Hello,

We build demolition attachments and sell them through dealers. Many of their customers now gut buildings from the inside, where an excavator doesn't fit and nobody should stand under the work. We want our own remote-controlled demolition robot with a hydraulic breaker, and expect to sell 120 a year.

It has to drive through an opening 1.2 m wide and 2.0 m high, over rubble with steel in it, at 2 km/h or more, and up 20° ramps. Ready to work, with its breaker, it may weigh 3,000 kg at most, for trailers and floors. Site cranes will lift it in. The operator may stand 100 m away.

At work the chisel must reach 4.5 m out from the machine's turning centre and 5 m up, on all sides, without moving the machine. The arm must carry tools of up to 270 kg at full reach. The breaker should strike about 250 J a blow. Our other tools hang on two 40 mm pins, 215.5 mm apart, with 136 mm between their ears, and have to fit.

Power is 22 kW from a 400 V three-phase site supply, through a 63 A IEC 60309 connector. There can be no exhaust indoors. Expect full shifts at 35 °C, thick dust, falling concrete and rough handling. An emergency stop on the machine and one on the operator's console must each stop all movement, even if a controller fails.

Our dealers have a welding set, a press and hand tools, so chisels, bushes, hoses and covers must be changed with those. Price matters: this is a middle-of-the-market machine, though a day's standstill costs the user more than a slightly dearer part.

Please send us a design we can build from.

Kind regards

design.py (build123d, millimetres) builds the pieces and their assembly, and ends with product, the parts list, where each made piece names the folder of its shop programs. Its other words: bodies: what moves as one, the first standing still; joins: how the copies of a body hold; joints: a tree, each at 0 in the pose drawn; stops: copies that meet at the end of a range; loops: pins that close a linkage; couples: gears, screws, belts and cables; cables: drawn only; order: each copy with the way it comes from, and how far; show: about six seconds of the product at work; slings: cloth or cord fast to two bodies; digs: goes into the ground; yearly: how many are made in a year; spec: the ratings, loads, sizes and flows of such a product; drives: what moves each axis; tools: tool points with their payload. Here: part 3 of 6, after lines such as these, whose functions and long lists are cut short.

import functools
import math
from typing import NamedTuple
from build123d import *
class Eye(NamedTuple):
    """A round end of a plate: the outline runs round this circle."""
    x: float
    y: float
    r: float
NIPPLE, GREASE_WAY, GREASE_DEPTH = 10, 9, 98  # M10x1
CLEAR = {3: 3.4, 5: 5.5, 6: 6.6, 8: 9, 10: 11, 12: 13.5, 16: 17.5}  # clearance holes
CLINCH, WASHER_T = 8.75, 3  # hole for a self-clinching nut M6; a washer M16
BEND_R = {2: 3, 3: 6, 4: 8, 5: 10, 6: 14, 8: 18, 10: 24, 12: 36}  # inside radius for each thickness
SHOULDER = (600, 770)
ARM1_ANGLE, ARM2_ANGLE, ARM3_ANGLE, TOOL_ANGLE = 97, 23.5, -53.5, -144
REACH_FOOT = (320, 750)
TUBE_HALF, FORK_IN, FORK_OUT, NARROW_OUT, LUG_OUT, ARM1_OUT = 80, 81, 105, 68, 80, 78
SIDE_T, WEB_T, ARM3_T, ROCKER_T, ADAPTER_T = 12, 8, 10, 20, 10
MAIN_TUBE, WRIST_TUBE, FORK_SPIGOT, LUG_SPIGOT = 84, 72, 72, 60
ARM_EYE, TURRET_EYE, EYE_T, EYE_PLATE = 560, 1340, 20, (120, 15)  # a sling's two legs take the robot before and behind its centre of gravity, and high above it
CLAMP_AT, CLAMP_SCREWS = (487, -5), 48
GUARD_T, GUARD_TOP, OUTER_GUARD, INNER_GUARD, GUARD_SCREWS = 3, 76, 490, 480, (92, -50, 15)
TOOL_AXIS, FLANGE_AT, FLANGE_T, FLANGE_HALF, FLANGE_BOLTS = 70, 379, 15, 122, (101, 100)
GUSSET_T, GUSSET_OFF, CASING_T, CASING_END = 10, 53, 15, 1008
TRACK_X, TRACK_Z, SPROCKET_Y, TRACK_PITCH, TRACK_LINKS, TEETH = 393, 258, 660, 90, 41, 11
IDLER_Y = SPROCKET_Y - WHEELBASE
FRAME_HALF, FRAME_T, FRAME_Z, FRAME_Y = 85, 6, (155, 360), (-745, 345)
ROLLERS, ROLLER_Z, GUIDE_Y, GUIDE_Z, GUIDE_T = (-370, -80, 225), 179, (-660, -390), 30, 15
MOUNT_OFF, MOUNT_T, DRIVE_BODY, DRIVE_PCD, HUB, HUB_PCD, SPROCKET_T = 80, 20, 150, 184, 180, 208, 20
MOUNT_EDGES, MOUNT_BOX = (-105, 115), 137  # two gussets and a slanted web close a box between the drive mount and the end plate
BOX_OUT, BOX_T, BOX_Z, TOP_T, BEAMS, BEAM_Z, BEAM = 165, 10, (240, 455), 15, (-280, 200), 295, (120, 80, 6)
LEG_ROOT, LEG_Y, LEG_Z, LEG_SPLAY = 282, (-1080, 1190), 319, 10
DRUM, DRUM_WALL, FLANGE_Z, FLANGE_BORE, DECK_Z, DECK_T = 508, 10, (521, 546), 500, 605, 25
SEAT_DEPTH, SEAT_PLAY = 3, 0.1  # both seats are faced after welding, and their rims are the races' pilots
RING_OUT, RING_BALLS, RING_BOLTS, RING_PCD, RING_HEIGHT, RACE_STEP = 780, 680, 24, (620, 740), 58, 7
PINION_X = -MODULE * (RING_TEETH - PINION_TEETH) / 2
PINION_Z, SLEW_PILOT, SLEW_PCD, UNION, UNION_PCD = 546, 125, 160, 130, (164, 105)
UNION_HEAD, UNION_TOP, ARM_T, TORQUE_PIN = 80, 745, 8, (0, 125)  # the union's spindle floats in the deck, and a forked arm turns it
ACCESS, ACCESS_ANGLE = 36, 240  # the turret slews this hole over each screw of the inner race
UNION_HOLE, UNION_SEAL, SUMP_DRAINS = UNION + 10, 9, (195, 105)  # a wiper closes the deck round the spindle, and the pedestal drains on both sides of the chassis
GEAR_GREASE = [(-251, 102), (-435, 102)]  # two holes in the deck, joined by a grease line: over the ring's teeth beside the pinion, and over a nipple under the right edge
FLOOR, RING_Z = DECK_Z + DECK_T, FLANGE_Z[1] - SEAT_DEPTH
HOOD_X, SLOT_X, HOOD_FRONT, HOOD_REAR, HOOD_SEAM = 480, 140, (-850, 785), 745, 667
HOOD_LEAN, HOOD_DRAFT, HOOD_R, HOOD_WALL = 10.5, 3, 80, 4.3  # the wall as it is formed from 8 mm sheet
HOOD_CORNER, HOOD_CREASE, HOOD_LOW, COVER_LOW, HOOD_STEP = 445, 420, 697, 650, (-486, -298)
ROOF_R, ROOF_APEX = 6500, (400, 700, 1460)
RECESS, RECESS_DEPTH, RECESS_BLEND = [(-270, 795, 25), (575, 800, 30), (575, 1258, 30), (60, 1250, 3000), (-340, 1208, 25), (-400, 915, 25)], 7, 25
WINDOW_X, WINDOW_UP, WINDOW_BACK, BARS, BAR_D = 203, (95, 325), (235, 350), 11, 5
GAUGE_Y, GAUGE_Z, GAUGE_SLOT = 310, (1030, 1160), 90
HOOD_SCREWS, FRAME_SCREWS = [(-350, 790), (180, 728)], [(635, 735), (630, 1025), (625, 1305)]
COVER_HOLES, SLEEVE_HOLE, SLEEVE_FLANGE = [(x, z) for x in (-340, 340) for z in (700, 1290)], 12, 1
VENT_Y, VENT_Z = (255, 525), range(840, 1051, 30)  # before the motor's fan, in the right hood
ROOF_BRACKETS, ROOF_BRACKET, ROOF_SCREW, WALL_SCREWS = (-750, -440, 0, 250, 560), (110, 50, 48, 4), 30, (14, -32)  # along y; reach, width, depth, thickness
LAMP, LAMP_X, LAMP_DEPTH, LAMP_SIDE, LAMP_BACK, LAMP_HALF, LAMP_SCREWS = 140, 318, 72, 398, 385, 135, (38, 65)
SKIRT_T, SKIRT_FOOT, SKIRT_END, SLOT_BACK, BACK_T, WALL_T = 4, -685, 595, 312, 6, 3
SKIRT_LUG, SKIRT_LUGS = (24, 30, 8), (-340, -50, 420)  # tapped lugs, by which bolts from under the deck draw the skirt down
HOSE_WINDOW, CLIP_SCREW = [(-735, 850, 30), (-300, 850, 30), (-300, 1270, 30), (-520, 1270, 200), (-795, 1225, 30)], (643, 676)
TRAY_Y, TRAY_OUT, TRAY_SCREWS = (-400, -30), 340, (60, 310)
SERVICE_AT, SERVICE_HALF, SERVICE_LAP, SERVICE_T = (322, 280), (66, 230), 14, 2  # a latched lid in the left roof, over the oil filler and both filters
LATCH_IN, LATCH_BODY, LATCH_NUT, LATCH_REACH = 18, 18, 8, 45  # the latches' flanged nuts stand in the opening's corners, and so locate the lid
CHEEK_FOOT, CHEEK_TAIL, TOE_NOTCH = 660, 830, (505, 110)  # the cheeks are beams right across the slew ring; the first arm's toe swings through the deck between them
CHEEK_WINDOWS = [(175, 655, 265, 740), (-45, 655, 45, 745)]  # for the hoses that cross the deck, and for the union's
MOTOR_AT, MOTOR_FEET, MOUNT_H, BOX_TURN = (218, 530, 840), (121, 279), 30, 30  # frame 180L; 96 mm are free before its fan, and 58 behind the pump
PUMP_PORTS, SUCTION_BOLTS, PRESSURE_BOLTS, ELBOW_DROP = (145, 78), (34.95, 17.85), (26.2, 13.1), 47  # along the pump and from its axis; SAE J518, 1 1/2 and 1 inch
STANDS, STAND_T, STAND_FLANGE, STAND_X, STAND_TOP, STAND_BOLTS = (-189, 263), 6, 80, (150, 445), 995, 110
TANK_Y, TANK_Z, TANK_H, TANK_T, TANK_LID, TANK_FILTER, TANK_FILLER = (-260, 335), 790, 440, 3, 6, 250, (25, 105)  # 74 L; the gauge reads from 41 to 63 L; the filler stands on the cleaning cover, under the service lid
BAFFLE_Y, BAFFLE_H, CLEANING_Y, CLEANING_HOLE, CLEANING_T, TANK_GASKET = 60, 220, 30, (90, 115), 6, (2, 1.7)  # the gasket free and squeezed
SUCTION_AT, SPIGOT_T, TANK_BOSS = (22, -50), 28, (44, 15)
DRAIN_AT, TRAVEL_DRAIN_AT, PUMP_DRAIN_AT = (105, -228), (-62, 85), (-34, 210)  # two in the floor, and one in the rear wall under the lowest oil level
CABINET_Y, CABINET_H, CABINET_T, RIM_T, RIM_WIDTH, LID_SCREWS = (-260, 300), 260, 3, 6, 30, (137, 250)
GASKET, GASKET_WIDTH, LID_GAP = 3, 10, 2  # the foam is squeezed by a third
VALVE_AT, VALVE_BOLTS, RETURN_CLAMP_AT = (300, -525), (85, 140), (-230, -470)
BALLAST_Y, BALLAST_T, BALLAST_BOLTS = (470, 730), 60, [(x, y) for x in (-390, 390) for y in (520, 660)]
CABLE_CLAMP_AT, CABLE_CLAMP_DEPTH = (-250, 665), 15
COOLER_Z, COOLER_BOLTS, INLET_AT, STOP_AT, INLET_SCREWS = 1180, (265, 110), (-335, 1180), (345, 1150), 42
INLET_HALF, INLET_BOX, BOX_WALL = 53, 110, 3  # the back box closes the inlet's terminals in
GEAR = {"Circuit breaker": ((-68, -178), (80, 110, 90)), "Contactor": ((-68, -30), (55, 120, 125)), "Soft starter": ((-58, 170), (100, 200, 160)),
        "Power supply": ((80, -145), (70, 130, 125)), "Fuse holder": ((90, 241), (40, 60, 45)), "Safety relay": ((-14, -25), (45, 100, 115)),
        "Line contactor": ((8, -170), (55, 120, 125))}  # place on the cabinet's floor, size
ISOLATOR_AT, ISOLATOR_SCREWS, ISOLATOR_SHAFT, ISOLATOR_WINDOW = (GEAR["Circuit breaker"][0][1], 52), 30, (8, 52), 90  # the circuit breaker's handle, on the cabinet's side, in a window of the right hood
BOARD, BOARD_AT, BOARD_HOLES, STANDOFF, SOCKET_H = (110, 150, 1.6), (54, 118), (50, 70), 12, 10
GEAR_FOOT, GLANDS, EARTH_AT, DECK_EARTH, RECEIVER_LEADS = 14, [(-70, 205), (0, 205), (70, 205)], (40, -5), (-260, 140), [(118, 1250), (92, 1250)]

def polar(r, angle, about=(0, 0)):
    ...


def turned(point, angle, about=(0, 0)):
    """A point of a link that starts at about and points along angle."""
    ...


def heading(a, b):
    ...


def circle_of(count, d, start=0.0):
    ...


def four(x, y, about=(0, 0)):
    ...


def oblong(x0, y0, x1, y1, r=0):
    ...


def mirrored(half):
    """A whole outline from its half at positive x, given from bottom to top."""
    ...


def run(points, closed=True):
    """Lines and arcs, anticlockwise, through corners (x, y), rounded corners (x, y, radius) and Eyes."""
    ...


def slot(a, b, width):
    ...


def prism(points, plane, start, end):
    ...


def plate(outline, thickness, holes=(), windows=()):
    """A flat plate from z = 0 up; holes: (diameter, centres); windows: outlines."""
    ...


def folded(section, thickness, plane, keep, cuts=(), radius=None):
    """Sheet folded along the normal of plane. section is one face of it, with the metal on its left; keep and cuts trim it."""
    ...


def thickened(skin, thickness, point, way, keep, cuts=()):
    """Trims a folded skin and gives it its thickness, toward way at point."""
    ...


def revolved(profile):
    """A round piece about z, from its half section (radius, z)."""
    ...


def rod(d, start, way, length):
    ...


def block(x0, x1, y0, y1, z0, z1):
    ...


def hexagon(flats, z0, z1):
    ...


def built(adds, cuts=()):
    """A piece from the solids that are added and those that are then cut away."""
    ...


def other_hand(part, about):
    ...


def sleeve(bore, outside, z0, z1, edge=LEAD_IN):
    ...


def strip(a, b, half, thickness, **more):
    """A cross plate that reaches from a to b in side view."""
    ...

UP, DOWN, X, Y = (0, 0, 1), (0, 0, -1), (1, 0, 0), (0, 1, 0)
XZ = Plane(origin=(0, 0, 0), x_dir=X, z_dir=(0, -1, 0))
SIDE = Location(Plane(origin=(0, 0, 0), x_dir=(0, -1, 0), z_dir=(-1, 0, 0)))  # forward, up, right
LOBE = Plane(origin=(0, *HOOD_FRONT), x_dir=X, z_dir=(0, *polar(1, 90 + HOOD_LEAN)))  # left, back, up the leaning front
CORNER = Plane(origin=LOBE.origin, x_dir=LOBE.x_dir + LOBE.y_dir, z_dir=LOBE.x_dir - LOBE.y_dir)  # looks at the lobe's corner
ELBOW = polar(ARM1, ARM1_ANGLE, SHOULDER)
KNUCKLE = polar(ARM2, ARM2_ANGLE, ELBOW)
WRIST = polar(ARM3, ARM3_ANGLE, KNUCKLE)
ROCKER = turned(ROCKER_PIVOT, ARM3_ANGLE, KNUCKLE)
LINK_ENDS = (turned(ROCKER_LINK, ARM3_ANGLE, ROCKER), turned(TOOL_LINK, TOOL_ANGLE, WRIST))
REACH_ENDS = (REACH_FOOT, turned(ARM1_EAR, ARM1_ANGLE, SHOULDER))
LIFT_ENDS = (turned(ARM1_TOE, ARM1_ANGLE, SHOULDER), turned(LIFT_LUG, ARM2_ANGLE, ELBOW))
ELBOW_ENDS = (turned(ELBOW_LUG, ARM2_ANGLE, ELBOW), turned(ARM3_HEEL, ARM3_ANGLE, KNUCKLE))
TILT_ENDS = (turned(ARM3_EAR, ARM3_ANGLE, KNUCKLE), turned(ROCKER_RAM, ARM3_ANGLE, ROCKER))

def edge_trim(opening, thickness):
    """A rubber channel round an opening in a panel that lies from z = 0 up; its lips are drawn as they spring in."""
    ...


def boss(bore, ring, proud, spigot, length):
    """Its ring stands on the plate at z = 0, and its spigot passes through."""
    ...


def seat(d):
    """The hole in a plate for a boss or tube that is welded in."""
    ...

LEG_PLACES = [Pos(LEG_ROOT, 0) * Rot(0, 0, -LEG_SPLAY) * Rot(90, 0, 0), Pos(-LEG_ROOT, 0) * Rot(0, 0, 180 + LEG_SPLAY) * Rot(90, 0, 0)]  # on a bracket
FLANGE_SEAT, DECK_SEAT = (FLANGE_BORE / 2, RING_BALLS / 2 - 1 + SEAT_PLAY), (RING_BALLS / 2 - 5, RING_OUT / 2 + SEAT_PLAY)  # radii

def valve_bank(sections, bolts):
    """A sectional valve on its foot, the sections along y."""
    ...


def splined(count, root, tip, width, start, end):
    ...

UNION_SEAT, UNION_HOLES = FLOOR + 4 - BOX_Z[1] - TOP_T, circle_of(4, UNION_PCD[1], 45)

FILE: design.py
def make_torque_arm():
    """Its fork lies round a screw's head on the deck, free to shift along and up."""
    end, half = TORQUE_PIN[1] + 22, 12.3
    outline = [Eye(0, 0, UNION / 2), (32, end, 5), (half, end), (half, TORQUE_PIN[1] - 18, 10), (-half, TORQUE_PIN[1] - 18, 10), (-half, end), (-32, end, 5)]
    return plate(outline, ARM_T, [(UNION_HEAD + 1, [(0, 0)]), (CLEAR[10], UNION_HOLES)])


def make_union_seal():
    """Sits in the deck below z = 0; its lip stands above the floor and follows the spindle as it floats. Drawn free."""
    r, R = UNION / 2, UNION_HOLE / 2 + 0.15
    return revolved([(r + 2, -UNION_SEAL), (R - 0.6, -UNION_SEAL), (R, 1 - UNION_SEAL), (R, 0), (r + 3, 0), (r + 0.8, 3), (r - 0.7, 3), (r + 2, -2)])


def make_grease_fitting():
    """Stud M10x1 with the crimped end of a DN4 hose."""
    return built([rod(NIPPLE, (0, 0, 0), DOWN, 8), hexagon(14, 0, 8), rod(12, (0, 0, 8), UP, 22)], [rod(4, (0, 0, -8), UP, 38)])


def make_access_plug():
    """Drawn free; the hole squeezes it."""
    r = ACCESS / 2
    return revolved([(0, -12), (r - 1, -12), (r + 0.25, -9), (r + 0.25, 0), (r + 4, 0), (r + 4, 3), (0, 3)])


# ---------------------------------------------------------------- hood

HOOD_IN = HOOD_X - HOOD_WALL
SWEEP = math.tan(math.radians(HOOD_DRAFT))


def lobe_front(x, inset):
    return inset + (x - 290) * SWEEP


def lobe_plan(inset):
    return [(0, lobe_front(0, inset)), (HOOD_CORNER - inset, lobe_front(HOOD_CORNER, inset)), (HOOD_X - inset, HOOD_CREASE, 400 - inset), (HOOD_X - inset, 2000), (0, 2000)]


def roof(x, y):
    return ROOF_APEX[2] + (ROOF_APEX[0] - x) * SWEEP - (y - ROOF_APEX[1]) ** 2 / 2 / ROOF_R


def lobe_point(back, up):
    """A point of the lobe in side view, as (y, z)."""
    return turned((back, up), HOOD_LEAN, HOOD_FRONT)


@functools.cache
def hood_form(inset):
    """The left half of the body as one solid, so far under its skin."""
    across = Vector(1, 0, -SWEEP).normalized()
    centre = Vector(ROOF_APEX) - Vector(-across.Z, 0, across.X) * ROOF_R
    with BuildPart() as form:
        add(prism(lobe_plan(inset), LOBE, -600, 900))
        add(rod(2 * (ROOF_R - inset), centre - across * 1000, across, 2000), mode=Mode.INTERSECT)
        add(block(-10, 600, -1100, HOOD_REAR - inset, 560, 1600), mode=Mode.INTERSECT)
        fillet([e for e in form.edges() if e.center().X > 1 and e.center().Z > 561 and not (e.geom_type == GeomType.LINE and -700 < e.center().Y < 0)], HOOD_R - inset)
        rim, side = run(RECESS), HOOD_X - inset
        loft([Plane.YZ.offset(side + 2) * Face(rim.offset_2d(4 + inset / 4)), Plane.YZ.offset(side - RECESS_DEPTH) * Face(rim.offset_2d(inset / 4 - 14))], ruled=True, mode=Mode.SUBTRACT)
        panels = form.faces().filter_by(Plane.YZ).sort_by(Axis.X)
        fillet(panels[-2].edges(), RECESS_BLEND + inset)
        fillet(form.faces().filter_by(Plane.YZ).sort_by(Axis.X)[-1].inner_wires()[0].edges(), RECESS_BLEND - inset)
    return form.part


def on_corner(x, back, up):
    """A point of the lobe as the router sees it, looking at the corner."""
    return ((x + back) / math.sqrt(2), up)


def facet_x(back):
    return HOOD_CORNER + (HOOD_X - HOOD_CORNER) * min(back / HOOD_CREASE, 1)


def lamp_window():
    low, high = WINDOW_UP
    return [(*on_corner(WINDOW_X, 0, low), 6), (*on_corner(facet_x(WINDOW_BACK[0]), WINDOW_BACK[0], low), 6), (*on_corner(facet_x(WINDOW_BACK[1]), WINDOW_BACK[1], high), 6), (*on_corner(WINDOW_X, 0, high), 6)]


def skirt_notch():
    """What is cut from the hood's lower edge to show the skirt."""
    peak = (HOOD_STEP[0] - HOOD_FRONT[0]) / math.cos(math.radians(HOOD_LEAN))
    foot = LOBE.to_local_coords(Vector(HOOD_X, HOOD_STEP[1], HOOD_LOW))
    (u0, v0), (u1, v1) = on_corner(facet_x(peak), peak, 0), on_corner(HOOD_X, foot.Y, foot.Z)
    return [(60, v1 - 30), (u1 + 30 * (u1 - u0) / (v0 - v1), v1 - 30), (u0, v0, 6), (60, 0)]


def gauge_slot():
    return slot((GAUGE_Y, GAUGE_Z[0]), (GAUGE_Y, GAUGE_Z[1]), GAUGE_SLOT)


def vent_slots():
    return [slot((VENT_Y[0], z), (VENT_Y[1], z), 20) for z in VENT_Z]


def isolator_window():
    y, z = ISOLATOR_AT[0], STAND_TOP + ISOLATOR_AT[1]
    return slot((y, z - 10), (y, z + 10), ISOLATOR_WINDOW)


def roof_place(y, hand=1):
    """The corner of a roof bracket, under the hood's inner edge: x outward, y along the roof."""
    up, along = Vector(SWEEP, 0, 1).normalized(), Vector(1, 0, -SWEEP)
    radius = ROOF_R - HOOD_WALL - 0.08  # the flat bracket touches the arch at its edges
    aside = y - ROOF_APEX[1]
    spoke = up * math.sqrt(radius ** 2 - aside ** 2) + Vector(0, aside, 0)
    at = Vector(ROOF_APEX) - up * ROOF_R + spoke
    return Location(Plane((hand * SLOT_X, y, (at + along * (SLOT_X - at.X)).Z), (hand, 0, 0), (0, spoke.Y, spoke.Z)))


ROOF_HOLE = Rot(0, HOOD_DRAFT, 0) * Pos(ROOF_SCREW, 0)  # on a roof bracket


def wall_screws(y):
    return [tuple((roof_place(y) * Pos(0, k * WALL_SCREWS[0], WALL_SCREWS[1])).position)[1:] for k in (-1, 1)]


def make_roof_bracket():
    (reach, width, depth, thickness), (off, down) = ROOF_BRACKET, WALL_SCREWS
    cuts = [ROOF_HOLE * rod(CLINCH, (0, 0, 5), DOWN, 15), *(rod(CLINCH, (-5, k * off, down), X, 15) for k in (-1, 1))]
    return folded([(reach, -reach * SWEEP), (0, 0), (0, -depth)], thickness, XZ, prism(oblong(-20, -width / 2, reach - 1, width / 2, 8), Plane.XY, -100, 10), cuts)


def make_gauge_trim():
    return edge_trim(gauge_slot(), HOOD_WALL)


def on_roof(x, y):
    """A place on the left roof's skin, z outward."""
    crest = Pos(*ROOF_APEX) * Rot(0, HOOD_DRAFT, 0)
    return crest * Pos(x - ROOF_APEX[0], 0, -ROOF_R) * Rot(math.degrees((ROOF_APEX[1] - y) / ROOF_R), 0, 0) * Pos(0, 0, ROOF_R)


SERVICE = on_roof(*SERVICE_AT)
LATCHES = [on_roof(x, y) * Pos(0, 0, SERVICE_T) * Rot(0, 0, math.copysign(90, y - SERVICE_AT[1])) for x, y in four(SERVICE_HALF[0] - LATCH_IN, SERVICE_HALF[1] - LATCH_IN, SERVICE_AT)]


def service_plan(more):
    x, y = (size + more for size in SERVICE_HALF)
    return oblong(-x, -y, x, y, LATCH_IN + more)


def make_service_lid():
    """Rolled to the roof's arch."""
    half, slope = SERVICE_HALF[1] + SERVICE_LAP + 5, math.degrees(SERVICE_HALF[1] / ROOF_R)
    peak = (0, ROOF_R / math.cos(math.radians(slope)) - ROOF_R)
    holes = [SERVICE.inverse() * latch * rod(22.5, (0, 0, 5), DOWN, 15) for latch in LATCHES]
    return folded([polar(-half, slope, peak), peak, polar(half, -slope, peak)], SERVICE_T, Plane.YZ, prism(service_plan(SERVICE_LAP), Plane.XY, -20, 20), holes, ROOF_R)


def make_lid_latch():
    """Its head lies on the lid, at z = 0; drawn shut."""
    return built([revolved([(0, -LATCH_BODY), (11, -LATCH_BODY), (11, 0), (14, 0), (12, 4), (0, 4)])], [block(-7, 7, -1, 1, 1, 4)])


def make_lid_latch_nut():
    return built([hexagon(27, -SERVICE_T - LATCH_NUT, -SERVICE_T), rod(2 * LATCH_IN - 3, (0, 0, -SERVICE_T), DOWN, 3)], [rod(22, (0, 0, 0), DOWN, LATCH_BODY)])


def make_lid_latch_tongue():
    """Cranked up to the hood's underside, which it clamps to the lid."""
    low, high = -LATCH_BODY, -SERVICE_T - HOOD_WALL - LATCH_REACH ** 2 / 2 / ROOF_R
    face = [(-10, low), (15, low), (28, high), (LATCH_REACH, high)]
    return built([prism([*((x + 1.2 * (0 < x < LATCH_REACH), z - 3) for x, z in face), *reversed(face)], XZ, -9, 9)])


def hood(openings, cuts=()):
    with BuildPart() as shell:
        add(hood_form(0))
        add(hood_form(HOOD_WALL), mode=Mode.SUBTRACT)
        add(block(SLOT_X + 0.5, 600, -1100, HOOD_SEAM, HOOD_LOW, 1600), mode=Mode.INTERSECT)
        add([prism(outline, CORNER, -160, 400) for outline in (lamp_window(), skirt_notch())], mode=Mode.SUBTRACT)
        add([rod(SLEEVE_HOLE, (HOOD_X - 20, *at), X, 30) for at in HOOD_SCREWS + FRAME_SCREWS], mode=Mode.SUBTRACT)
        add([roof_place(y) * ROOF_HOLE * rod(SLEEVE_HOLE, (0, 0, -5), UP, 15) for y in ROOF_BRACKETS], mode=Mode.SUBTRACT)
        add([*(prism(outline, Plane.YZ, HOOD_X - 20, HOOD_X + 10) for outline in openings), *cuts], mode=Mode.SUBTRACT)
    return shell.part


def make_left_hood():
    return hood([gauge_slot()], [Pos(SERVICE.position) * prism(service_plan(0), Plane.XY, -40, 40)])


def make_right_hood():
    return other_hand(hood([*vent_slots(), isolator_window()]), Plane.YZ)


def rear_form(inset, start, low):
    half = hood_form(inset) & block(0, 600, start, 900, low, 1600)
    return half + half.mirror(Plane.YZ)


def rear_openings():
    """Cooler grille, power inlet and stop button, as (x, z)."""
    grille = [slot((x - 100, COOLER_Z + z), (x + 100, COOLER_Z + z), 20) for x in (-125, 125) for z in range(-120, 121, 40)]
    return [*grille, oblong(INLET_AT[0] - 62, INLET_AT[1] - 62, INLET_AT[0] + 62, INLET_AT[1] + 62, 10), slot((STOP_AT[0], STOP_AT[1] - 5), (STOP_AT[0], STOP_AT[1] + 5), 56)]


def make_rear_cover():
    with BuildPart() as cover:
        add(rear_form(0, HOOD_SEAM + 2, COVER_LOW))
        add(rear_form(HOOD_WALL, HOOD_SEAM, COVER_LOW - 5), mode=Mode.SUBTRACT)
        add([prism(outline, XZ, -800, -720) for outline in rear_openings()], mode=Mode.SUBTRACT)
        add([rod(SLEEVE_HOLE, (x, 720, z), Y, 40) for x, z in COVER_HOLES], mode=Mode.SUBTRACT)
    return cover.part

# ---------------------------------------------------------------- turret frame

MOTOR_HOLES = [(MOTOR_AT[0] - MOTOR_FEET[0] - i * MOTOR_FEET[1], MOTOR_AT[1] + j * MOTOR_FEET[1] / 2) for i in (0, 1) for j in (-1, 1)]
RETURN_CLAMP_HOLES = [(RETURN_CLAMP_AT[0] + k * CLAMP_SCREWS / 2, RETURN_CLAMP_AT[1]) for k in (-1, 1)]
STAND_MID, STAND_HALF, ACCESS_AT = sum(STAND_X) / 2, (STAND_X[1] - STAND_X[0]) / 2, polar(RING_PCD[0] / 2, ACCESS_ANGLE)
SKIRT_HEAD = lobe_point(12, -1)
SKIRT_BOLTS = [(hand * (HOOD_IN - SKIRT_T - SKIRT_LUG[0] / 2), y) for hand in (1, -1) for y in SKIRT_LUGS]
REAR_WEB, REAR_CORNER = HOOD_REAR - HOOD_WALL, HOOD_R - HOOD_WALL


def deck_plate():
    edge, (depth, mouth) = SKIRT_FOOT - 6, TOE_NOTCH
    outline = mirrored([(FORK_IN, -depth, 20), (FORK_IN, -CHEEK_FOOT), (mouth, -CHEEK_FOOT, 10), (mouth, edge), (452, edge, 60), (HOOD_X, -380, 300), (HOOD_X, REAR_WEB - REAR_CORNER), (HOOD_X - REAR_CORNER, REAR_WEB + 2)])
    holes = [(CLEAR[16], [*circle_of(RING_BOLTS, RING_PCD[1], 180 / RING_BOLTS), *BALLAST_BOLTS]), (UNION_HOLE - 2, [(0, 0)]), (16, [TORQUE_PIN]), (SLEW_PILOT + 0.3, [(PINION_X, 0)]),
             (ACCESS, [ACCESS_AT]), (CLEAR[8], SKIRT_BOLTS), (50, [(STAND_MID + DRAIN_AT[0], DRAIN_AT[1])]),
             (12, [*((PINION_X + x, y) for x, y in circle_of(4, SLEW_PCD, 45)), *MOTOR_HOLES]), (10, four(*VALVE_BOLTS, VALVE_AT)), (8, RETURN_CLAMP_HOLES), (6, [DECK_EARTH])]
    return plate(outline, DECK_T, holes)


def make_deck():
    return built([deck_plate()], [revolved(oblong(DECK_SEAT[0], 0, DECK_SEAT[1], SEAT_DEPTH)), rod(UNION_HOLE, (0, 0, 0), UP, DECK_T), *(rod(NIPPLE, (*at, 0), UP, DECK_T) for at in GEAR_GREASE)])


def make_cheek():
    outline = [(-SLOT_BACK, FLOOR), (CHEEK_FOOT, FLOOR), Eye(*SHOULDER, 80), (-SLOT_BACK, CHEEK_TAIL)]
    return plate(outline, SIDE_T, [(seat(FORK_SPIGOT), [SHOULDER]), (seat(LUG_SPIGOT), [REACH_FOOT])], [oblong(*window, 20) for window in CHEEK_WINDOWS])


def make_left_skirt():
    inset = HOOD_WALL + 1.5
    corner = [(HOOD_CORNER - inset, lobe_front(HOOD_CORNER, inset)), (HOOD_IN, HOOD_CREASE + 18)]
    slope = (corner[1][0] - corner[0][0]) / (corner[1][1] - corner[0][1])
    plan = [(0, -300), (corner[0][0] - slope * (300 + corner[0][1]), -300), (*corner[1], BEND_R[SKIRT_T] + SKIRT_T), (HOOD_IN, 2000), (0, 2000)]
    foot = (SKIRT_FOOT, FLOOR)
    with BuildPart() as form:
        add(prism(plan, LOBE, -600, 300))
        add(prism([polar(60, heading(SKIRT_HEAD, foot), foot), (900, 580), (900, 1000), (-700, 1000), polar(60, heading(foot, SKIRT_HEAD), SKIRT_HEAD)], Plane.YZ, 0, 600), mode=Mode.INTERSECT)
        fillet(max((e for e in form.edges() if e.center().X > 400 and e.center().Y < -700), key=lambda e: -e.center().Z), 64)
    peak = lobe_point(380, -1)
    keep = prism([(-900, FLOOR), (SKIRT_END, FLOOR), (SKIRT_END, 760), (-250, 760, 30), (-370, 860, 10), peak, lobe_point(-30, -1)], Plane.YZ, SLOT_X, 600)
    return thickened(form.part, SKIRT_T, Vector(HOOD_IN, 0, 700), Vector(-1, 0, 0), keep, [rod(CLINCH, (HOOD_X - 20, *at), X, 30) for at in HOOD_SCREWS])


def make_right_skirt():
    return other_hand(make_left_skirt(), Plane.YZ)


def make_skirt_lug():
    reach, width, thickness = SKIRT_LUG
    return plate(oblong(-reach / 2, -width / 2, reach / 2, width / 2, 2), thickness, [(8, [(0, 0)])])


WALL_LOW = HOOD_FRONT[1] - 2


def make_slot_rib():
    return plate([(SKIRT_FOOT, FLOOR), (-648, FLOOR), (-648, WALL_LOW), (SKIRT_HEAD[0] + 3, WALL_LOW)], 6)


LAMP_MID = sum(WINDOW_UP) / 2
LAMP_HOLES = [lobe_point(LAMP_SCREWS[0], LAMP_MID + k * LAMP_SCREWS[1]) for k in (-1, 1)]
TRAY = Pos(0, TRAY_Y[0], roof(SLOT_X, TRAY_Y[0]) + 24) * Rot(heading(*((y, roof(SLOT_X, y)) for y in TRAY_Y)), 0, 0)
TRAY_HOLES = [tuple((TRAY * Pos(0, y, -52)).position)[1:] for y in TRAY_SCREWS]


def make_slot_wall():
    front = lobe_front(SLOT_X, 0)
    top = [(SLOT_BACK, roof(SLOT_X, SLOT_BACK)), (-300, roof(SLOT_X, -300) + 29, 5200), (*lobe_point(front, 492), HOOD_R)]
    notch = [(-645, WALL_LOW), (-645, 820, 20), (-555, 820, 20), (-555, WALL_LOW)]  # lets the shoulder pin pass
    outline = [(lobe_point(front, 0)[0], WALL_LOW), *notch, (120, WALL_LOW, 30), (120, FLOOR), (SLOT_BACK, FLOOR), *top]
    return plate(outline, WALL_T, [(CLEAR[6], [*LAMP_HOLES, *(at for y in ROOF_BRACKETS[:-1] for at in wall_screws(y))]), (CLINCH, TRAY_HOLES)], [HOSE_WINDOW])


def make_window_trim():
    return edge_trim(HOSE_WINDOW, WALL_T)


LID_TOP = (roof(SLOT_X, SLOT_BACK), roof(SLOT_X, HOOD_SEAM))
LID_HOLES = [(x, LID_TOP[0] - 35) for x in (-90, 90)]


def make_slot_back():
    return plate(oblong(-SLOT_X, FLOOR, SLOT_X, LID_TOP[0] - 12), BACK_T, [(CLINCH, LID_HOLES), (16, RECEIVER_LEADS)], [oblong(-55, 680, 55, 760, 25)])


def make_eye_plate():
    """Spreads the rear lifting eye's pull to both walls of the slot."""
    return strip((0, 0), (EYE_PLATE[0], 0), SLOT_X - WALL_T, EYE_PLATE[1])


REAR_TOP = 1345


def make_top_cover():
    front, half, step = SLOT_BACK - GUARD_T, SLOT_X - WALL_T, SLOT_BACK + BACK_T + 6
    keep = prism(mirrored([(half - 1, 0), (half - 1, step), (half, step), (half, 800)]), Plane.XY, 1300, 1600)
    return folded([(HOOD_SEAM, LID_TOP[1]), (front, LID_TOP[0]), (front, LID_TOP[0] - 55)], GUARD_T, Plane.YZ, keep, [rod(CLEAR[6], (x, 300, z), Y, 20) for x, z in LID_HOLES])


def make_roof_stay():
    """Carries the slot's wall on under the top cover, and rests on the rear frame."""
    front, end = SLOT_BACK + BACK_T + 6, REAR_WEB - 1
    outline = [(front, LID_TOP[0] - 40), (end - 60, REAR_TOP, 40), (end, REAR_TOP), (end, REAR_TOP + 35), (HOOD_SEAM, LID_TOP[1] - 15), (HOOD_SEAM, LID_TOP[1]), (front, LID_TOP[0])]
    return plate(outline, WALL_T, [(CLEAR[6], wall_screws(ROOF_BRACKETS[-1]))])


INLET_HOLES, RAIL_T = four(INLET_SCREWS, INLET_SCREWS, INLET_AT), 10


def make_cooler_rail():
    return plate(oblong(-14, -140, 14, 140, 3), RAIL_T, [(8, [(0, k * COOLER_BOLTS[1]) for k in (-1, 1)])])


def make_rear_frame():
    half = [(HOOD_IN, SKIRT_END), (HOOD_IN, REAR_WEB - REAR_CORNER), (HOOD_IN - REAR_CORNER, REAR_WEB)]
    holes = [(CLINCH, at) for at in COVER_HOLES + INLET_HOLES] + [(72, INLET_AT), (22.3, STOP_AT)]
    cuts = [rod(d, (x, 720, z), Y, 40) for d, (x, z) in holes] + [rod(CLINCH, (-500, *at), X, 1000) for at in FRAME_SCREWS]
    cuts += [prism(outline, XZ, -760, -720) for outline in (oblong(-240, COOLER_Z - 135, 240, COOLER_Z + 135, 20), oblong(-280, 700, 230, 980, 30))]
    return folded(mirrored(half), SKIRT_T, Plane.XY, block(-500, 500, 500, 800, FLOOR, REAR_TOP), [*cuts, rod(CLEAR[6], (HOOD_X - 20, *CLIP_SCREW), X, 30)])


STAND_HOLES = [(k * STAND_BOLTS, -28) for k in (-1, 1)]


def stand(top, bar):
    """A portal with both edges folded back, so that it is stiff along the robot too; bar: its depth over the opening."""
    section = [(-STAND_HALF, STAND_FLANGE), (-STAND_HALF, 0), (STAND_HALF, 0), (STAND_HALF, STAND_FLANGE)]
    cuts = [prism(oblong(-88, FLOOR - top - 50, 88, -bar, 25), XZ, -20, 20), *(rod(8, (x, -5, z), Y, 20) for x, z in STAND_HOLES)]
    return folded(section, STAND_T, Plane.XY, block(-200, 200, -10, 200, FLOOR - top, 0), cuts)


def make_stand():
    return stand(STAND_TOP, 70)


def make_tank_stand():
    return stand(TANK_Z, 36)


def make_stand_lug():
    return plate([(-17, -45, 8), (17, -45, 8), (17, 0), (-17, 0)], 5, [(CLEAR[8], [(0, STAND_HOLES[0][1])])])


CABLE_CLAMP_HOLES = [(CABLE_CLAMP_AT[0], CABLE_CLAMP_AT[1] + k * CLAMP_SCREWS / 2) for k in (-1, 1)]


BALLAST_DEPTH = 38


def ballast_plate():
    return plate(mirrored([(HOOD_X - 2, BALLAST_Y[0], 10), (HOOD_X - 2, BALLAST_Y[1] - 66, 30), (HOOD_X - 68, BALLAST_Y[1], 30)]), BALLAST_T)


def make_ballast():
    return built([ballast_plate()], [*(rod(8, (*at, 0), UP, CABLE_CLAMP_DEPTH) for at in CABLE_CLAMP_HOLES), *(rod(16, (*at, BALLAST_T), DOWN, BALLAST_DEPTH) for at in BALLAST_BOLTS)])


# ---------------------------------------------------------------- lamps: x left, y back, z up the lobe from the window's middle

LAMP_BOLTS, LAMP_EAR = [(0, -80), (0, 80)], 4


def make_lamp_bracket():
    section = [(facet_x(LAMP_BACK) - 6, LAMP_BACK), (LAMP_SIDE, LAMP_BACK), (LAMP_SIDE, LAMP_DEPTH), (SLOT_X, LAMP_DEPTH), (SLOT_X, -1)]
    cuts = [*(rod(CLEAR[6], (LAMP_X + x, 50, z), Y, 40) for x, z in LAMP_BOLTS), rod(14, (LAMP_X - 40, 50, 0), Y, 40), *(rod(CLINCH, (SLOT_X - 5, LAMP_SCREWS[0], k * LAMP_SCREWS[1]), X, 15) for k in (-1, 1)),
            prism(oblong(165, -110, 205, 110, 8), XZ, -90, -50), prism(oblong(270, -110, 355, 110, 8), Plane.YZ, LAMP_SIDE - 10, LAMP_SIDE + 10)]
    return folded(section, GUARD_T, Plane.XY, block(0, 500, -50, 500, -LAMP_HALF, LAMP_HALF), cuts)


BAR_INSET = HOOD_WALL + BAR_D
BAR_PATH = [(SLOT_X + GUARD_T + 0.2, lobe_front(SLOT_X, BAR_INSET)), (HOOD_CORNER - BAR_INSET, lobe_front(HOOD_CORNER, BAR_INSET), HOOD_R - BAR_INSET), (facet_x(LAMP_BACK) - BAR_INSET - 1, LAMP_BACK - GUARD_T - 0.3)]


def make_lamp_bar():
    with BuildPart() as bar:
        with BuildSketch(Plane(origin=(*BAR_PATH[0], 0), z_dir=(*polar(1, heading(*BAR_PATH[:2])), 0))):
            Circle(BAR_D / 2)
        sweep(path=run(BAR_PATH, False))
    return bar.part


def make_lamp():
    """An LED work lamp that shines along z, with two mounting ears and a bezel over its lens."""
    r = LAMP / 2
    housing = revolved([(0, 0), (r - 8, 0), (r, 12), (r, 30), (r - 11, 30), (r - 11, 26), (r - 8, 26), (r - 8, 20), (0, 20)])
    return built([housing, plate(slot(*LAMP_BOLTS, 20), LAMP_EAR, [(CLEAR[6], LAMP_BOLTS)])])


def make_lamp_lens():
    lens = rod(LAMP - 16, (0, 0, 20), UP, 6)
    return built([lens, *(Pos(*at, 26) * revolved([(0, 0), (10, 0), (6, 4), (0, 4)]) for at in [(0, 0), *circle_of(6, 48), *circle_of(12, 96, 15)])])


def make_receiver_tray():
    section = [(TRAY_OUT, -26), (TRAY_OUT, 0), (SLOT_X - WALL_T - 2, 0), (SLOT_X - WALL_T - 2, -70)]
    length = TRAY_Y[1] - TRAY_Y[0]
    cuts = [*(rod(CLEAR[6], (SLOT_X - 15, y, -52), X, 20) for y in TRAY_SCREWS), *(rod(CLEAR[6], (*at, -10), UP, 20) for at in RECEIVER_HOLES)]
    return folded(section, 2, XZ, block(0, 500, 0, length, -100, 10), cuts)


RECEIVER_AT = (250, 290)
RECEIVER_HOLES = [(RECEIVER_AT[0] + k * 40, RECEIVER_AT[1]) for k in (-1, 1)]


def make_radio_receiver():
    return built([revolved([(0, 0), (62, 0), (62, 18), (40, 32, 20), (0, 32)])], [rod(6, (k * 40, 0, 0), UP, 16) for k in (-1, 1)])


# ---------------------------------------------------------------- power pack: z along the shaft from the motor's flange, y up

PUMP_HOLES, PUMP_SPLINE, FILTER_HEAD, FILTER_OUTLET = [(-73, 0), (73, 0)], (15, 22, 25, 2.5), 50, -118  # SAE B two-bolt flange; SAE BB spline, with straight teeth


def make_motor():
    """IEC 180L on feet; the pump bolts to its end shield and plugs into its hollow shaft."""
    shell = revolved([(0, -590), (150, -590), (177, -560), (177, -460), (150, -460), (150, -50), (120, -40), (95, -20), (95, 0), (50.85, 0), (50.85, -10), (27.55, -10), (27.55, -60), (35, -60), (35, -90), (0, -90)])
    fins = [Rot(0, 0, a) * block(145, 175, -2.5, 2.5, -460, -60) for a in range(-30, 211, 15) if abs(a - 90 - BOX_TURN) > 30]
    feet = [block(min(k * 95, k * 172), max(k * 95, k * 172), -180, -160, -435, -86) for k in (-1, 1)] + [block(-110, 110, -162, -100, -420, -100)]
    holes = [rod(14.5, (k * MOTOR_FEET[1] / 2, -180, -MOTOR_FEET[0] - i * MOTOR_FEET[1]), Y, 20) for k in (-1, 1) for i in (0, 1)]
    return built([shell, *fins, *feet, Rot(0, 0, BOX_TURN) * block(-75, 75, 120, 245, -250, -80)], [*holes, *(rod(12, (*at, 0), DOWN, 24) for at in PUMP_HOLES)])


def make_motor_shaft():
    return built([revolved([(0, -89.9), (34.9, -89.9), (34.9, -60.1), (27.5, -60.1), (27.5, -11), (0, -11)])], splined(*PUMP_SPLINE, -48, -11))


def port_bolts(pattern):
    """A flange port's four holes, along the pump and across it."""
    return four(*pattern, (PUMP_PORTS[0], 0))


def make_pump():
    """Load-sensing piston pump, 45 cm3, its flange on z = 0: suction below, pressure and case drain on top, the regulator behind."""
    at, face = PUMP_PORTS
    body = revolved([(12.55, -7), (50.8, -7), (50.8, 0), (56, 0), (56, 68), (75, 80), (75, 190), (0, 190), (0, 60), (18, 60), (18, 40), (12.55, 40)])
    flange = prism([Eye(*PUMP_HOLES[0], 17), Eye(0, 0, 60), Eye(*PUMP_HOLES[1], 17), Eye(0, 0, 60)], Plane.XY, 0, 16) - rod(40, (0, 0, 0), UP, 16)
    ports = [*(rod(12, (x, -face, z), Y, 20) for z, x in port_bolts(SUCTION_BOLTS)), *(rod(10, (x, face, z), (0, -1, 0), 20) for z, x in port_bolts(PRESSURE_BOLTS))]
    return built([body, flange, block(-40, 40, -face, face, at - 47, at + 47), block(60, 105, -30, 30, 90, 180), rod(34, (0, 40, 45), Y, 22)], [*ports, *(rod(CLEAR[12], (*at, 0), UP, 16) for at in PUMP_HOLES)])


def make_pump_shaft():
    count, *sizes = PUMP_SPLINE
    return built([revolved([(0, -10.5), (12.5, -10.5), (12.5, 40.1), (17.9, 40.1), (17.9, 59.9), (0, 59.9)]), *splined(count, *(size - 0.08 for size in sizes), -46, -10.5)])


def make_suction_elbow():
    """SAE 1 1/2 inch flange on z = 0, with its O-ring, and the crimped end of a DN38 hose along y."""
    return built([prism(oblong(-47, -32, 47, 32, 12), Plane.XY, 0, 16), revolved([(0, 0), (23, 0), (23, ELBOW_DROP + 24, 12), (0, ELBOW_DROP + 24)]), rod(44, (0, 0, ELBOW_DROP), Y, 45), rod(58, (0, 45, ELBOW_DROP), Y, 55)],
                 [rod(CLEAR[12], (*at, 0), UP, 16) for at in four(*SUCTION_BOLTS)])


def make_motor_mount():
    """A rubber buffer with two studs M12."""
    return built([rod(50, (0, 0, 0), UP, MOUNT_H), rod(12, (0, 0, -16), UP, MOUNT_H + 53)])


def make_arm_valve():
    return valve_bank(6, VALVE_BOLTS)


def make_pressure_filter():
    """Its head is flanged to the pump's pressure port; the outlet lies under its front end."""
    bowl = Pos(0, -78, FILTER_HEAD) * revolved([(0, 0), (36, 0), (36, 165, 15), (0, 165)])
    return built([block(-38, 38, FILTER_OUTLET - 22, 30, 0, FILTER_HEAD), bowl], [rod(CLEAR[10], (*at, 0), UP, FILTER_HEAD) for at in four(*PRESSURE_BOLTS)])


def make_oil_cooler():
    """Core and 24 V fan; z runs forward from the rear frame."""
    x, y = COOLER_BOLTS
    return built([block(-x - 15, x + 15, -140, 140, 0, 4), block(-245, 245, -140, 140, 4, 68), sleeve(250, 270, 68, 130), rod(100, (0, 0, 68), UP, 75), *(Rot(0, 0, a) * block(45, 128, -12, 12, 100, 104) for a in range(0, 360, 60))],
                 [rod(CLEAR[8], (*at, 0), UP, 4) for at in four(x, y)])


# ---------------------------------------------------------------- tank and cabinet: x from their middle, z from their floor

def trough(ends, height, thickness, cuts=()):
    """A floor and its two ends, folded from one blank."""
    section = [(ends[0], height), (ends[0], 0), (ends[1], 0), (ends[1], height)]
    return folded(section, thickness, Plane.YZ, block(-STAND_HALF, STAND_HALF, -600, 600, -10, 500), cuts)


def trough_side(ends, height, thickness, holes=()):
    front, rear, r = ends[0] + thickness, ends[1] - thickness, BEND_R[thickness] + 0.5
    return plate([(front, thickness, r), (rear, thickness, r), (rear, height), (front, height)], thickness, holes)


GAUGE_PITCH, GAUGE_PAD = 127, 10
GAUGE_HOLES = [(GAUGE_Y, GAUGE_Z[0] + 3 + k * GAUGE_PITCH - TANK_Z) for k in (0, 1)]


def make_tank_trough():
    ports = [*(rod(24, (*at, -5), UP, 10) for at in (DRAIN_AT, TRAVEL_DRAIN_AT)), rod(24, (PUMP_DRAIN_AT[0], TANK_Y[1] - 5, PUMP_DRAIN_AT[1]), Y, 10)]
    return trough(TANK_Y, TANK_H, TANK_T, [rod(seat(48), (*SUCTION_AT, -5), UP, 10), *ports])


def make_tank_baffle():
    """The return oil must rise over it to reach the suction; its cut corners let the tank drain."""
    half = STAND_HALF - TANK_T
    return plate(mirrored([(half - 20, 0), (half, 20), (half, BAFFLE_H)]), TANK_T)


def make_tank_boss():
    return plate(*TANK_BOSS, [(22, [(0, 0)])])


def make_drain_plug():
    """DIN 908, M22x1.5."""
    return built([rod(27, (0, 0, 0), UP, 4), rod(22, (0, 0, 0), DOWN, 14)], [hexagon(10, -3.5, 4)])


def make_sealing_ring():
    """DIN 7603 A."""
    return plate(27, 1.5, [(22.2, [(0, 0)])])


def make_drain_fitting():
    """Stud M22x1.5 with the crimped end of a DN10 hose."""
    return built([rod(22, (0, 0, 0), DOWN, 12), hexagon(27, 0, 10), hexagon(22, 10, 22), rod(21, (0, 0, 22), UP, 28)])


def make_tank_side():
    return trough_side(TANK_Y, TANK_H, TANK_T)


def make_tank_gauge_side():
    return trough_side(TANK_Y, TANK_H, TANK_T, holes=[(CLEAR[10], GAUGE_HOLES)])


def make_gauge_pad():
    """Welded inside the tank, to give the banjo bolts their thread."""
    return plate(slot(*GAUGE_HOLES, 32), GAUGE_PAD, [(10, GAUGE_HOLES)])


FILTER_SCREWS = [(k * 58, TANK_FILTER) for k in (-1, 1)]


CLEANING_SCREWS = [(i * (CLEANING_HOLE[0] + 15), CLEANING_Y + j * (CLEANING_HOLE[1] + 15)) for i in (-1, 0, 1) for j in (-1, 0, 1) if i or j]


def cleaning_plan(more):
    x, y = (size + more for size in CLEANING_HOLE)
    return oblong(-x, CLEANING_Y - y, x, CLEANING_Y + y, 15)


def make_tank_lid():
    holes = [(88, [(0, TANK_FILTER)]), (6, FILTER_SCREWS + CLEANING_SCREWS)]
    return plate(oblong(-STAND_HALF, TANK_Y[0], STAND_HALF, TANK_Y[1], 5), TANK_LID, holes, [cleaning_plan(0)])


def make_cleaning_gasket():
    """Drawn free."""
    return plate(cleaning_plan(28), TANK_GASKET[0], [(CLEAR[6], CLEANING_SCREWS)], [cleaning_plan(0)])


def make_cleaning_cover():
    return plate(cleaning_plan(28), CLEANING_T, [(CLEAR[6], CLEANING_SCREWS), (24, [TANK_FILLER])])


SPIGOT_DEPTH = 21


def spigot_blank():
    """A flange under the floor, and a pipe that draws 40 mm above the sludge."""
    return boss(38, 104, SPIGOT_T, 48, TANK_T + 40)


def make_suction_spigot():
    return built([spigot_blank()], [rod(12, (*at, SPIGOT_T), DOWN, SPIGOT_DEPTH) for at in four(*SUCTION_BOLTS)])


def make_return_filter():
    """Its dip tube ends 130 mm under the lowest oil level."""
    return built([revolved([(0, -335), (18, -335), (18, -200), (42, -200), (42, 0), (72, 0), (72, 10), (46, 10), (46, 62), (0, 62)])], [rod(CLEAR[6], (k * 58, 0, 0), UP, 10) for k in (-1, 1)])


def make_breather():
    return revolved([(0, -10), (12, -10), (12, 0), (20, 0), (20, 14), (36, 14), (36, 52, 8), (0, 52)])


def make_level_gauge():
    """With a level and temperature switch."""
    return built([prism(slot((0, 0), (0, GAUGE_PITCH), 36), Plane.XY, 0, 20)], [rod(10.4, (0, y, 0), UP, 20) for y in (0, GAUGE_PITCH)])


def gear_holes(name):
    (x, y), (_, length, _) = GEAR[name]
    return [(x, y + k * (length / 2 + 8)) for k in (-1, 1)]


LID_HOLE_PLACES = [(i * LID_SCREWS[0], sum(CABINET_Y) / 2 + j * LID_SCREWS[1]) for i in (-1, 1) for j in (-1, 0, 1)]
RIM_TOP = CABINET_H + RIM_T


def make_cabinet_trough():
    floor = [(5.5, at) for name in GEAR for at in gear_holes(name)] + [(CLEAR[3], at) for at in four(*BOARD_HOLES, BOARD_AT)] + [(CLEAR[6], EARTH_AT)]
    cuts = [*(rod(d, (*at, -5), UP, 10) for d, at in floor), *(rod(32.5, (x, -400, z), Y, 800) for x, z in GLANDS)]
    return trough(CABINET_Y, CABINET_H, CABINET_T, cuts)


def make_cabinet_side():
    return trough_side(CABINET_Y, CABINET_H, CABINET_T)


def make_cabinet_switch_side():
    return trough_side(CABINET_Y, CABINET_H, CABINET_T, [(22, [ISOLATOR_AT]), (CLINCH, four(ISOLATOR_SCREWS, ISOLATOR_SCREWS, ISOLATOR_AT))])


def cabinet_plan(inset, r=5):
    return oblong(inset - STAND_HALF, CABINET_Y[0] + inset, STAND_HALF - inset, CABINET_Y[1] - inset, r)


def make_cabinet_rim():
    return plate(cabinet_plan(0, 2), RIM_T, [(6, LID_HOLE_PLACES)], [cabinet_plan(RIM_WIDTH)])


def make_cabinet_gasket():
    """Drawn free; it lies inside the lid's screws."""
    return plate(cabinet_plan(RIM_WIDTH - GASKET_WIDTH - 1), GASKET, windows=[cabinet_plan(RIM_WIDTH - 1)])


def make_lid_spacer():
    return plate(12, LID_GAP, [(6.4, [(0, 0)])])


def make_cabinet_lid():
    return plate(cabinet_plan(0), CABINET_T, [(CLEAR[6], LID_HOLE_PLACES)])


def make_switchgear(name):
    w, length, height = GEAR[name][1]
    return built([block(-w / 2, w / 2, -length / 2 - 15, length / 2 + 15, 0, GEAR_FOOT), block(-w / 2, w / 2, -length / 2, length / 2, 0, 0.7 * height), block(-w / 2, w / 2, -length / 4, length / 4, 0, height)],
                 [rod(5, (0, k * (length / 2 + 8), 0), UP, GEAR_FOOT) for k in (-1, 1)])


def make_circuit_breaker():
    """With a square socket in its side for the handle's shaft."""
    side, half, z = -GEAR["Circuit breaker"][1][0] / 2, ISOLATOR_SHAFT[0] / 2 + 0.1, ISOLATOR_AT[1] - CABINET_T
    return built([make_switchgear("Circuit breaker")], [block(side, side + 15, -half, half, z - half, z + half)])


def make_isolator_base():
    """Lies with its gasket on the cabinet's side, at z = 0."""
    return built([prism(oblong(-38, -38, 38, 38, 6), Plane.XY, 0, 6), rod(64, (0, 0, 0), UP, 24)],
                 [rod(20.2, (0, 0, 0), UP, 24), *(rod(CLEAR[6], (*at, 0), UP, 6) for at in four(ISOLATOR_SCREWS, ISOLATOR_SCREWS))])


def make_isolator_handle():
    """Switches off, resets a trip, and takes a padlock; drawn switched on."""
    half, length = ISOLATOR_SHAFT[0] / 2, ISOLATOR_SHAFT[1]
    return built([block(-half, half, -half, half, -length, 0), rod(20, (0, 0, 0), UP, 24), rod(60, (0, 0, 24), UP, 4), prism(slot((-22, 0), (22, 0), 14), Plane.XY, 28, 46)], [rod(9, (16, -10, 37), Y, 20)])


HEXAGON_STANDOFF_M = 3  # thread, major diameter
HEXAGON_STANDOFF_L = 12  # length
HEXAGON_STANDOFF_AF = 5.5  # width across flats
HEXAGON_STANDOFF_DEPTH = 6.0  # thread depth from each end; half of L where it runs right through


def make_hexagon_standoff_standoff():
    up = (Align.CENTER, Align.CENTER, Align.MIN)
    with BuildPart() as standoff:
        Cylinder(0.59 * HEXAGON_STANDOFF_AF, HEXAGON_STANDOFF_L, align=up)
        chamfer(standoff.edges().filter_by(GeomType.CIRCLE), 0.08 * HEXAGON_STANDOFF_AF)  # turned ends, which cut the hexagon's corners
        with BuildSketch():
            RegularPolygon(HEXAGON_STANDOFF_AF / 2, 6, major_radius=False, rotation=30)
        extrude(amount=HEXAGON_STANDOFF_L, mode=Mode.INTERSECT)
        with Locations((0, 0, 0), (0, 0, HEXAGON_STANDOFF_L - HEXAGON_STANDOFF_DEPTH)):
            Cylinder(HEXAGON_STANDOFF_M / 2, HEXAGON_STANDOFF_DEPTH, align=up, mode=Mode.SUBTRACT)  # threads, at their major diameter
    return standoff.part


def make_controller_board():
    return plate(oblong(-BOARD[0] / 2, -BOARD[1] / 2, BOARD[0] / 2, BOARD[1] / 2), BOARD[2], [(3.2, four(*BOARD_HOLES))])


def make_gland():
    """M32 x 1.5; its insert has a hole for each cable."""
    return built([rod(32, (0, 0, 0), DOWN, 11), hexagon(36, 0, 8), rod(31, (0, 0, 8), UP, 6), hexagon(36, 14, 28), rod(34, (0, 0, 28), UP, 7)], [rod(25, (0, 0, -11), UP, 46)])


def make_gland_nut():
    return built([hexagon(41, 0, 7)], [rod(32, (0, 0, 0), UP, 7)])


def make_power_inlet():
    """IEC 60309, 63 A, five poles, with the cable's connector pushed on."""
    return built([prism(oblong(-INLET_HALF, -INLET_HALF, INLET_HALF, INLET_HALF, 8), Plane.XY, 0, 6), revolved([(0, -40), (35, -40), (35, 6), (44, 6), (44, 90), (52, 90), (52, 120), (42, 125), (42, 190), (22, 230), (0, 230)])],
                 [rod(CLEAR[6], (*at, 0), UP, 6) for at in four(INLET_SCREWS, INLET_SCREWS)])


def make_inlet_box():
    """Its rim lies with its gasket on the rear frame, at z = 0; the inlet's four screws draw it tight."""
    half, inner, corners = INLET_HALF, INLET_HALF - BOX_WALL, four(INLET_SCREWS, INLET_SCREWS)
    room = built([prism(oblong(-inner, -inner, inner, inner, 5), Plane.XY, 0, INLET_BOX - 11)], [prism(oblong(x - 9, y - 9, x + 9, y + 9, 2), Plane.XY, 0, INLET_BOX) for x, y in corners])
    return built([prism(oblong(-half, -half, half, half, 8), Plane.XY, 0, INLET_BOX)], [room, rod(32, (0, 0, 0), UP, INLET_BOX), *(rod(6, (*at, 0), UP, 14) for at in corners)])


STOP_PANEL = 2  # the panel that the maker draws its nut for


def make_stop_body():
    """For a 22.3 mm hole in a panel whose front lies on z = 0."""
    return revolved([(0, -13), (11, -13), (11, 0), (14.75, 0), (14.75, 11, 1.2), (9.2, 11), (9.2, 5), (0, 5)])


def make_stop_head():
    return revolved([(0, 10.2), (9, 10.2), (9, 20), (20, 20, 1.5), (20, 39, 9.5), (0, 39)])


def make_stop_nut():
    with BuildPart() as nut:
        with Locations((0, 0, -STOP_PANEL - 3)):
            Cylinder(14.5, 6)
            with PolarLocations(14.5, 12):
                Cylinder(1.45, 6, mode=Mode.SUBTRACT)
            Cylinder(11, 6, mode=Mode.SUBTRACT)
    return nut.part


def make_stop_contacts():
    return built([prism(oblong(-14.75, -14.75, 14.75, 14.75, 2), Plane.XY, -19, -13), *(block(x - 4.85, x + 4.85, -19, 19, -47, -19) for x in (-5, 5))])


# ---------------------------------------------------------------- places

FLIP = Rot(180, 0, 0)
HANDS = (1, -1)  # left, right


def link(start, angle):
    return SIDE * Pos(*start) * Rot(0, 0, angle)


def span(frame, ends):
    return frame * Pos(*ends[0]) * Rot(0, 0, heading(*ends))


def across(frame, a, b):
    """The place of a cross plate that reaches from a to b; its thickness lies to the left."""
    return span(frame, (a, b)) * Rot(-90, 0, 0)


def pair(frame, inner, thickness):
    return [frame * Pos(0, 0, -inner - thickness), frame * Pos(0, 0, inner)]


def outward(frame, point, half):
    """Two places on a pin's axis that face away from each other."""
    return [frame * Pos(*point, -half) * FLIP, frame * Pos(*point, half)]


def upright(x, y=0, z=0):
    return Pos(x, y, z) * Location(Plane.YZ)


def facing_front(x, y, z):
    return Pos(x, y, z) * Location(XZ)


def facing_rear(x, y, z):
    return Pos(x, y, z) * Rot(-90, 0, 0)


def facing_side(hand, x, y, z):
    return Pos(hand * x, y, z) * Rot(0, 90 * hand, 0)


def on(frame, points, z=0, turn=Location()):
    return [frame * Pos(*p, z) * turn for p in points]


def rod_place(frame, ends, ram):
    return span(frame, ends) * Pos(math.dist(*ends) - ram.closed, 0)


def gussets(start, way, half):
    return [TOOL * Location(Plane((start, TOOL_AXIS + v + way * k * GUSSET_T / 2, k * half), (way, 0, 0), (0, -way * k, 0))) for k in (-1, 1) for v in (-GUSSET_OFF, GUSSET_OFF)]


HERE, ALONG = Location(), Rot(0, 90, 0)
FIRST, SECOND, THIRD, TOOL = link(SHOULDER, ARM1_ANGLE), link(ELBOW, ARM2_ANGLE), link(KNUCKLE, ARM3_ANGLE), link(WRIST, TOOL_ANGLE)
ROCKERS, LINK, BLOW = link(ROCKER, ARM3_ANGLE), span(SIDE, LINK_ENDS), TOOL * Pos(0, TOOL_AXIS) * ALONG

REACH, LIFT, FOREARM, TILT = (span(SIDE, ends) for ends in (REACH_ENDS, LIFT_ENDS, ELBOW_ENDS, TILT_ENDS))
TILT_END = TILT * Pos(math.dist(*TILT_ENDS), 0)
BRACKETS = [Pos(0, LEG_Y[0], LEG_Z), Pos(0, LEG_Y[1], LEG_Z) * Rot(0, 0, 180)]
LEGS = [end * place for end in BRACKETS for place in LEG_PLACES]
LEG_NAMES, LEG_OUTER = ["front left", "front right", "rear right", "rear left"], (1, -1, 1, -1)
TRACKS = [Pos(hand * TRACK_X, 0) for hand in HANDS]
DRIVES = [facing_side(hand, TRACK_X, SPROCKET_Y, TRACK_Z) for hand in HANDS]
ROLLER_PLACES = [upright(hand * TRACK_X, y, ROLLER_Z) for hand in HANDS for y in ROLLERS]
MOUNT_ROOTS = [Pos(hand * (TRACK_X - MOUNT_OFF + MOUNT_T), FRAME_Y[1] + SIDE_T, TRACK_Z + sum(MOUNT_EDGES) / 2) * Rot(0, 90 - 90 * hand, 0) for hand in HANDS]
IDLERS = [upright(hand * TRACK_X, IDLER_Y, TRACK_Z) for hand in HANDS]
CHASSIS_TOP, RING, SLEW_DRIVE = Pos(0, 0, BOX_Z[1] + TOP_T), Pos(0, 0, RING_Z), Pos(PINION_X, 0, FLOOR) * Rot(0, 0, 180)
MOTOR, TANK, CABINET = upright(*MOTOR_AT), Pos(STAND_MID, 0, TANK_Z), Pos(-STAND_MID, 0, STAND_TOP)
STAND_PLACES = [box * Pos(0, y) * Rot(0, 0, turn) for box in (TANK, CABINET) for y, turn in zip(STANDS, (0, 180))]
TANK_TOP, SPIGOT, PUMP_MID = TANK * Pos(0, 0, TANK_H + TANK_LID), TANK * Pos(*SUCTION_AT) * Rot(0, 180, 0), Pos(*MOTOR_AT) * Pos(PUMP_PORTS[0], 0)
TANK_PORTS = [*on(TANK, (DRAIN_AT, TRAVEL_DRAIN_AT), 0, FLIP), TANK * facing_rear(PUMP_DRAIN_AT[0], TANK_Y[1], PUMP_DRAIN_AT[1])]
ELBOWS, FILTER = [SPIGOT * Pos(0, 0, SPIGOT_T), PUMP_MID * Pos(0, 0, -PUMP_PORTS[1]) * FLIP], PUMP_MID * Pos(0, 0, PUMP_PORTS[1])
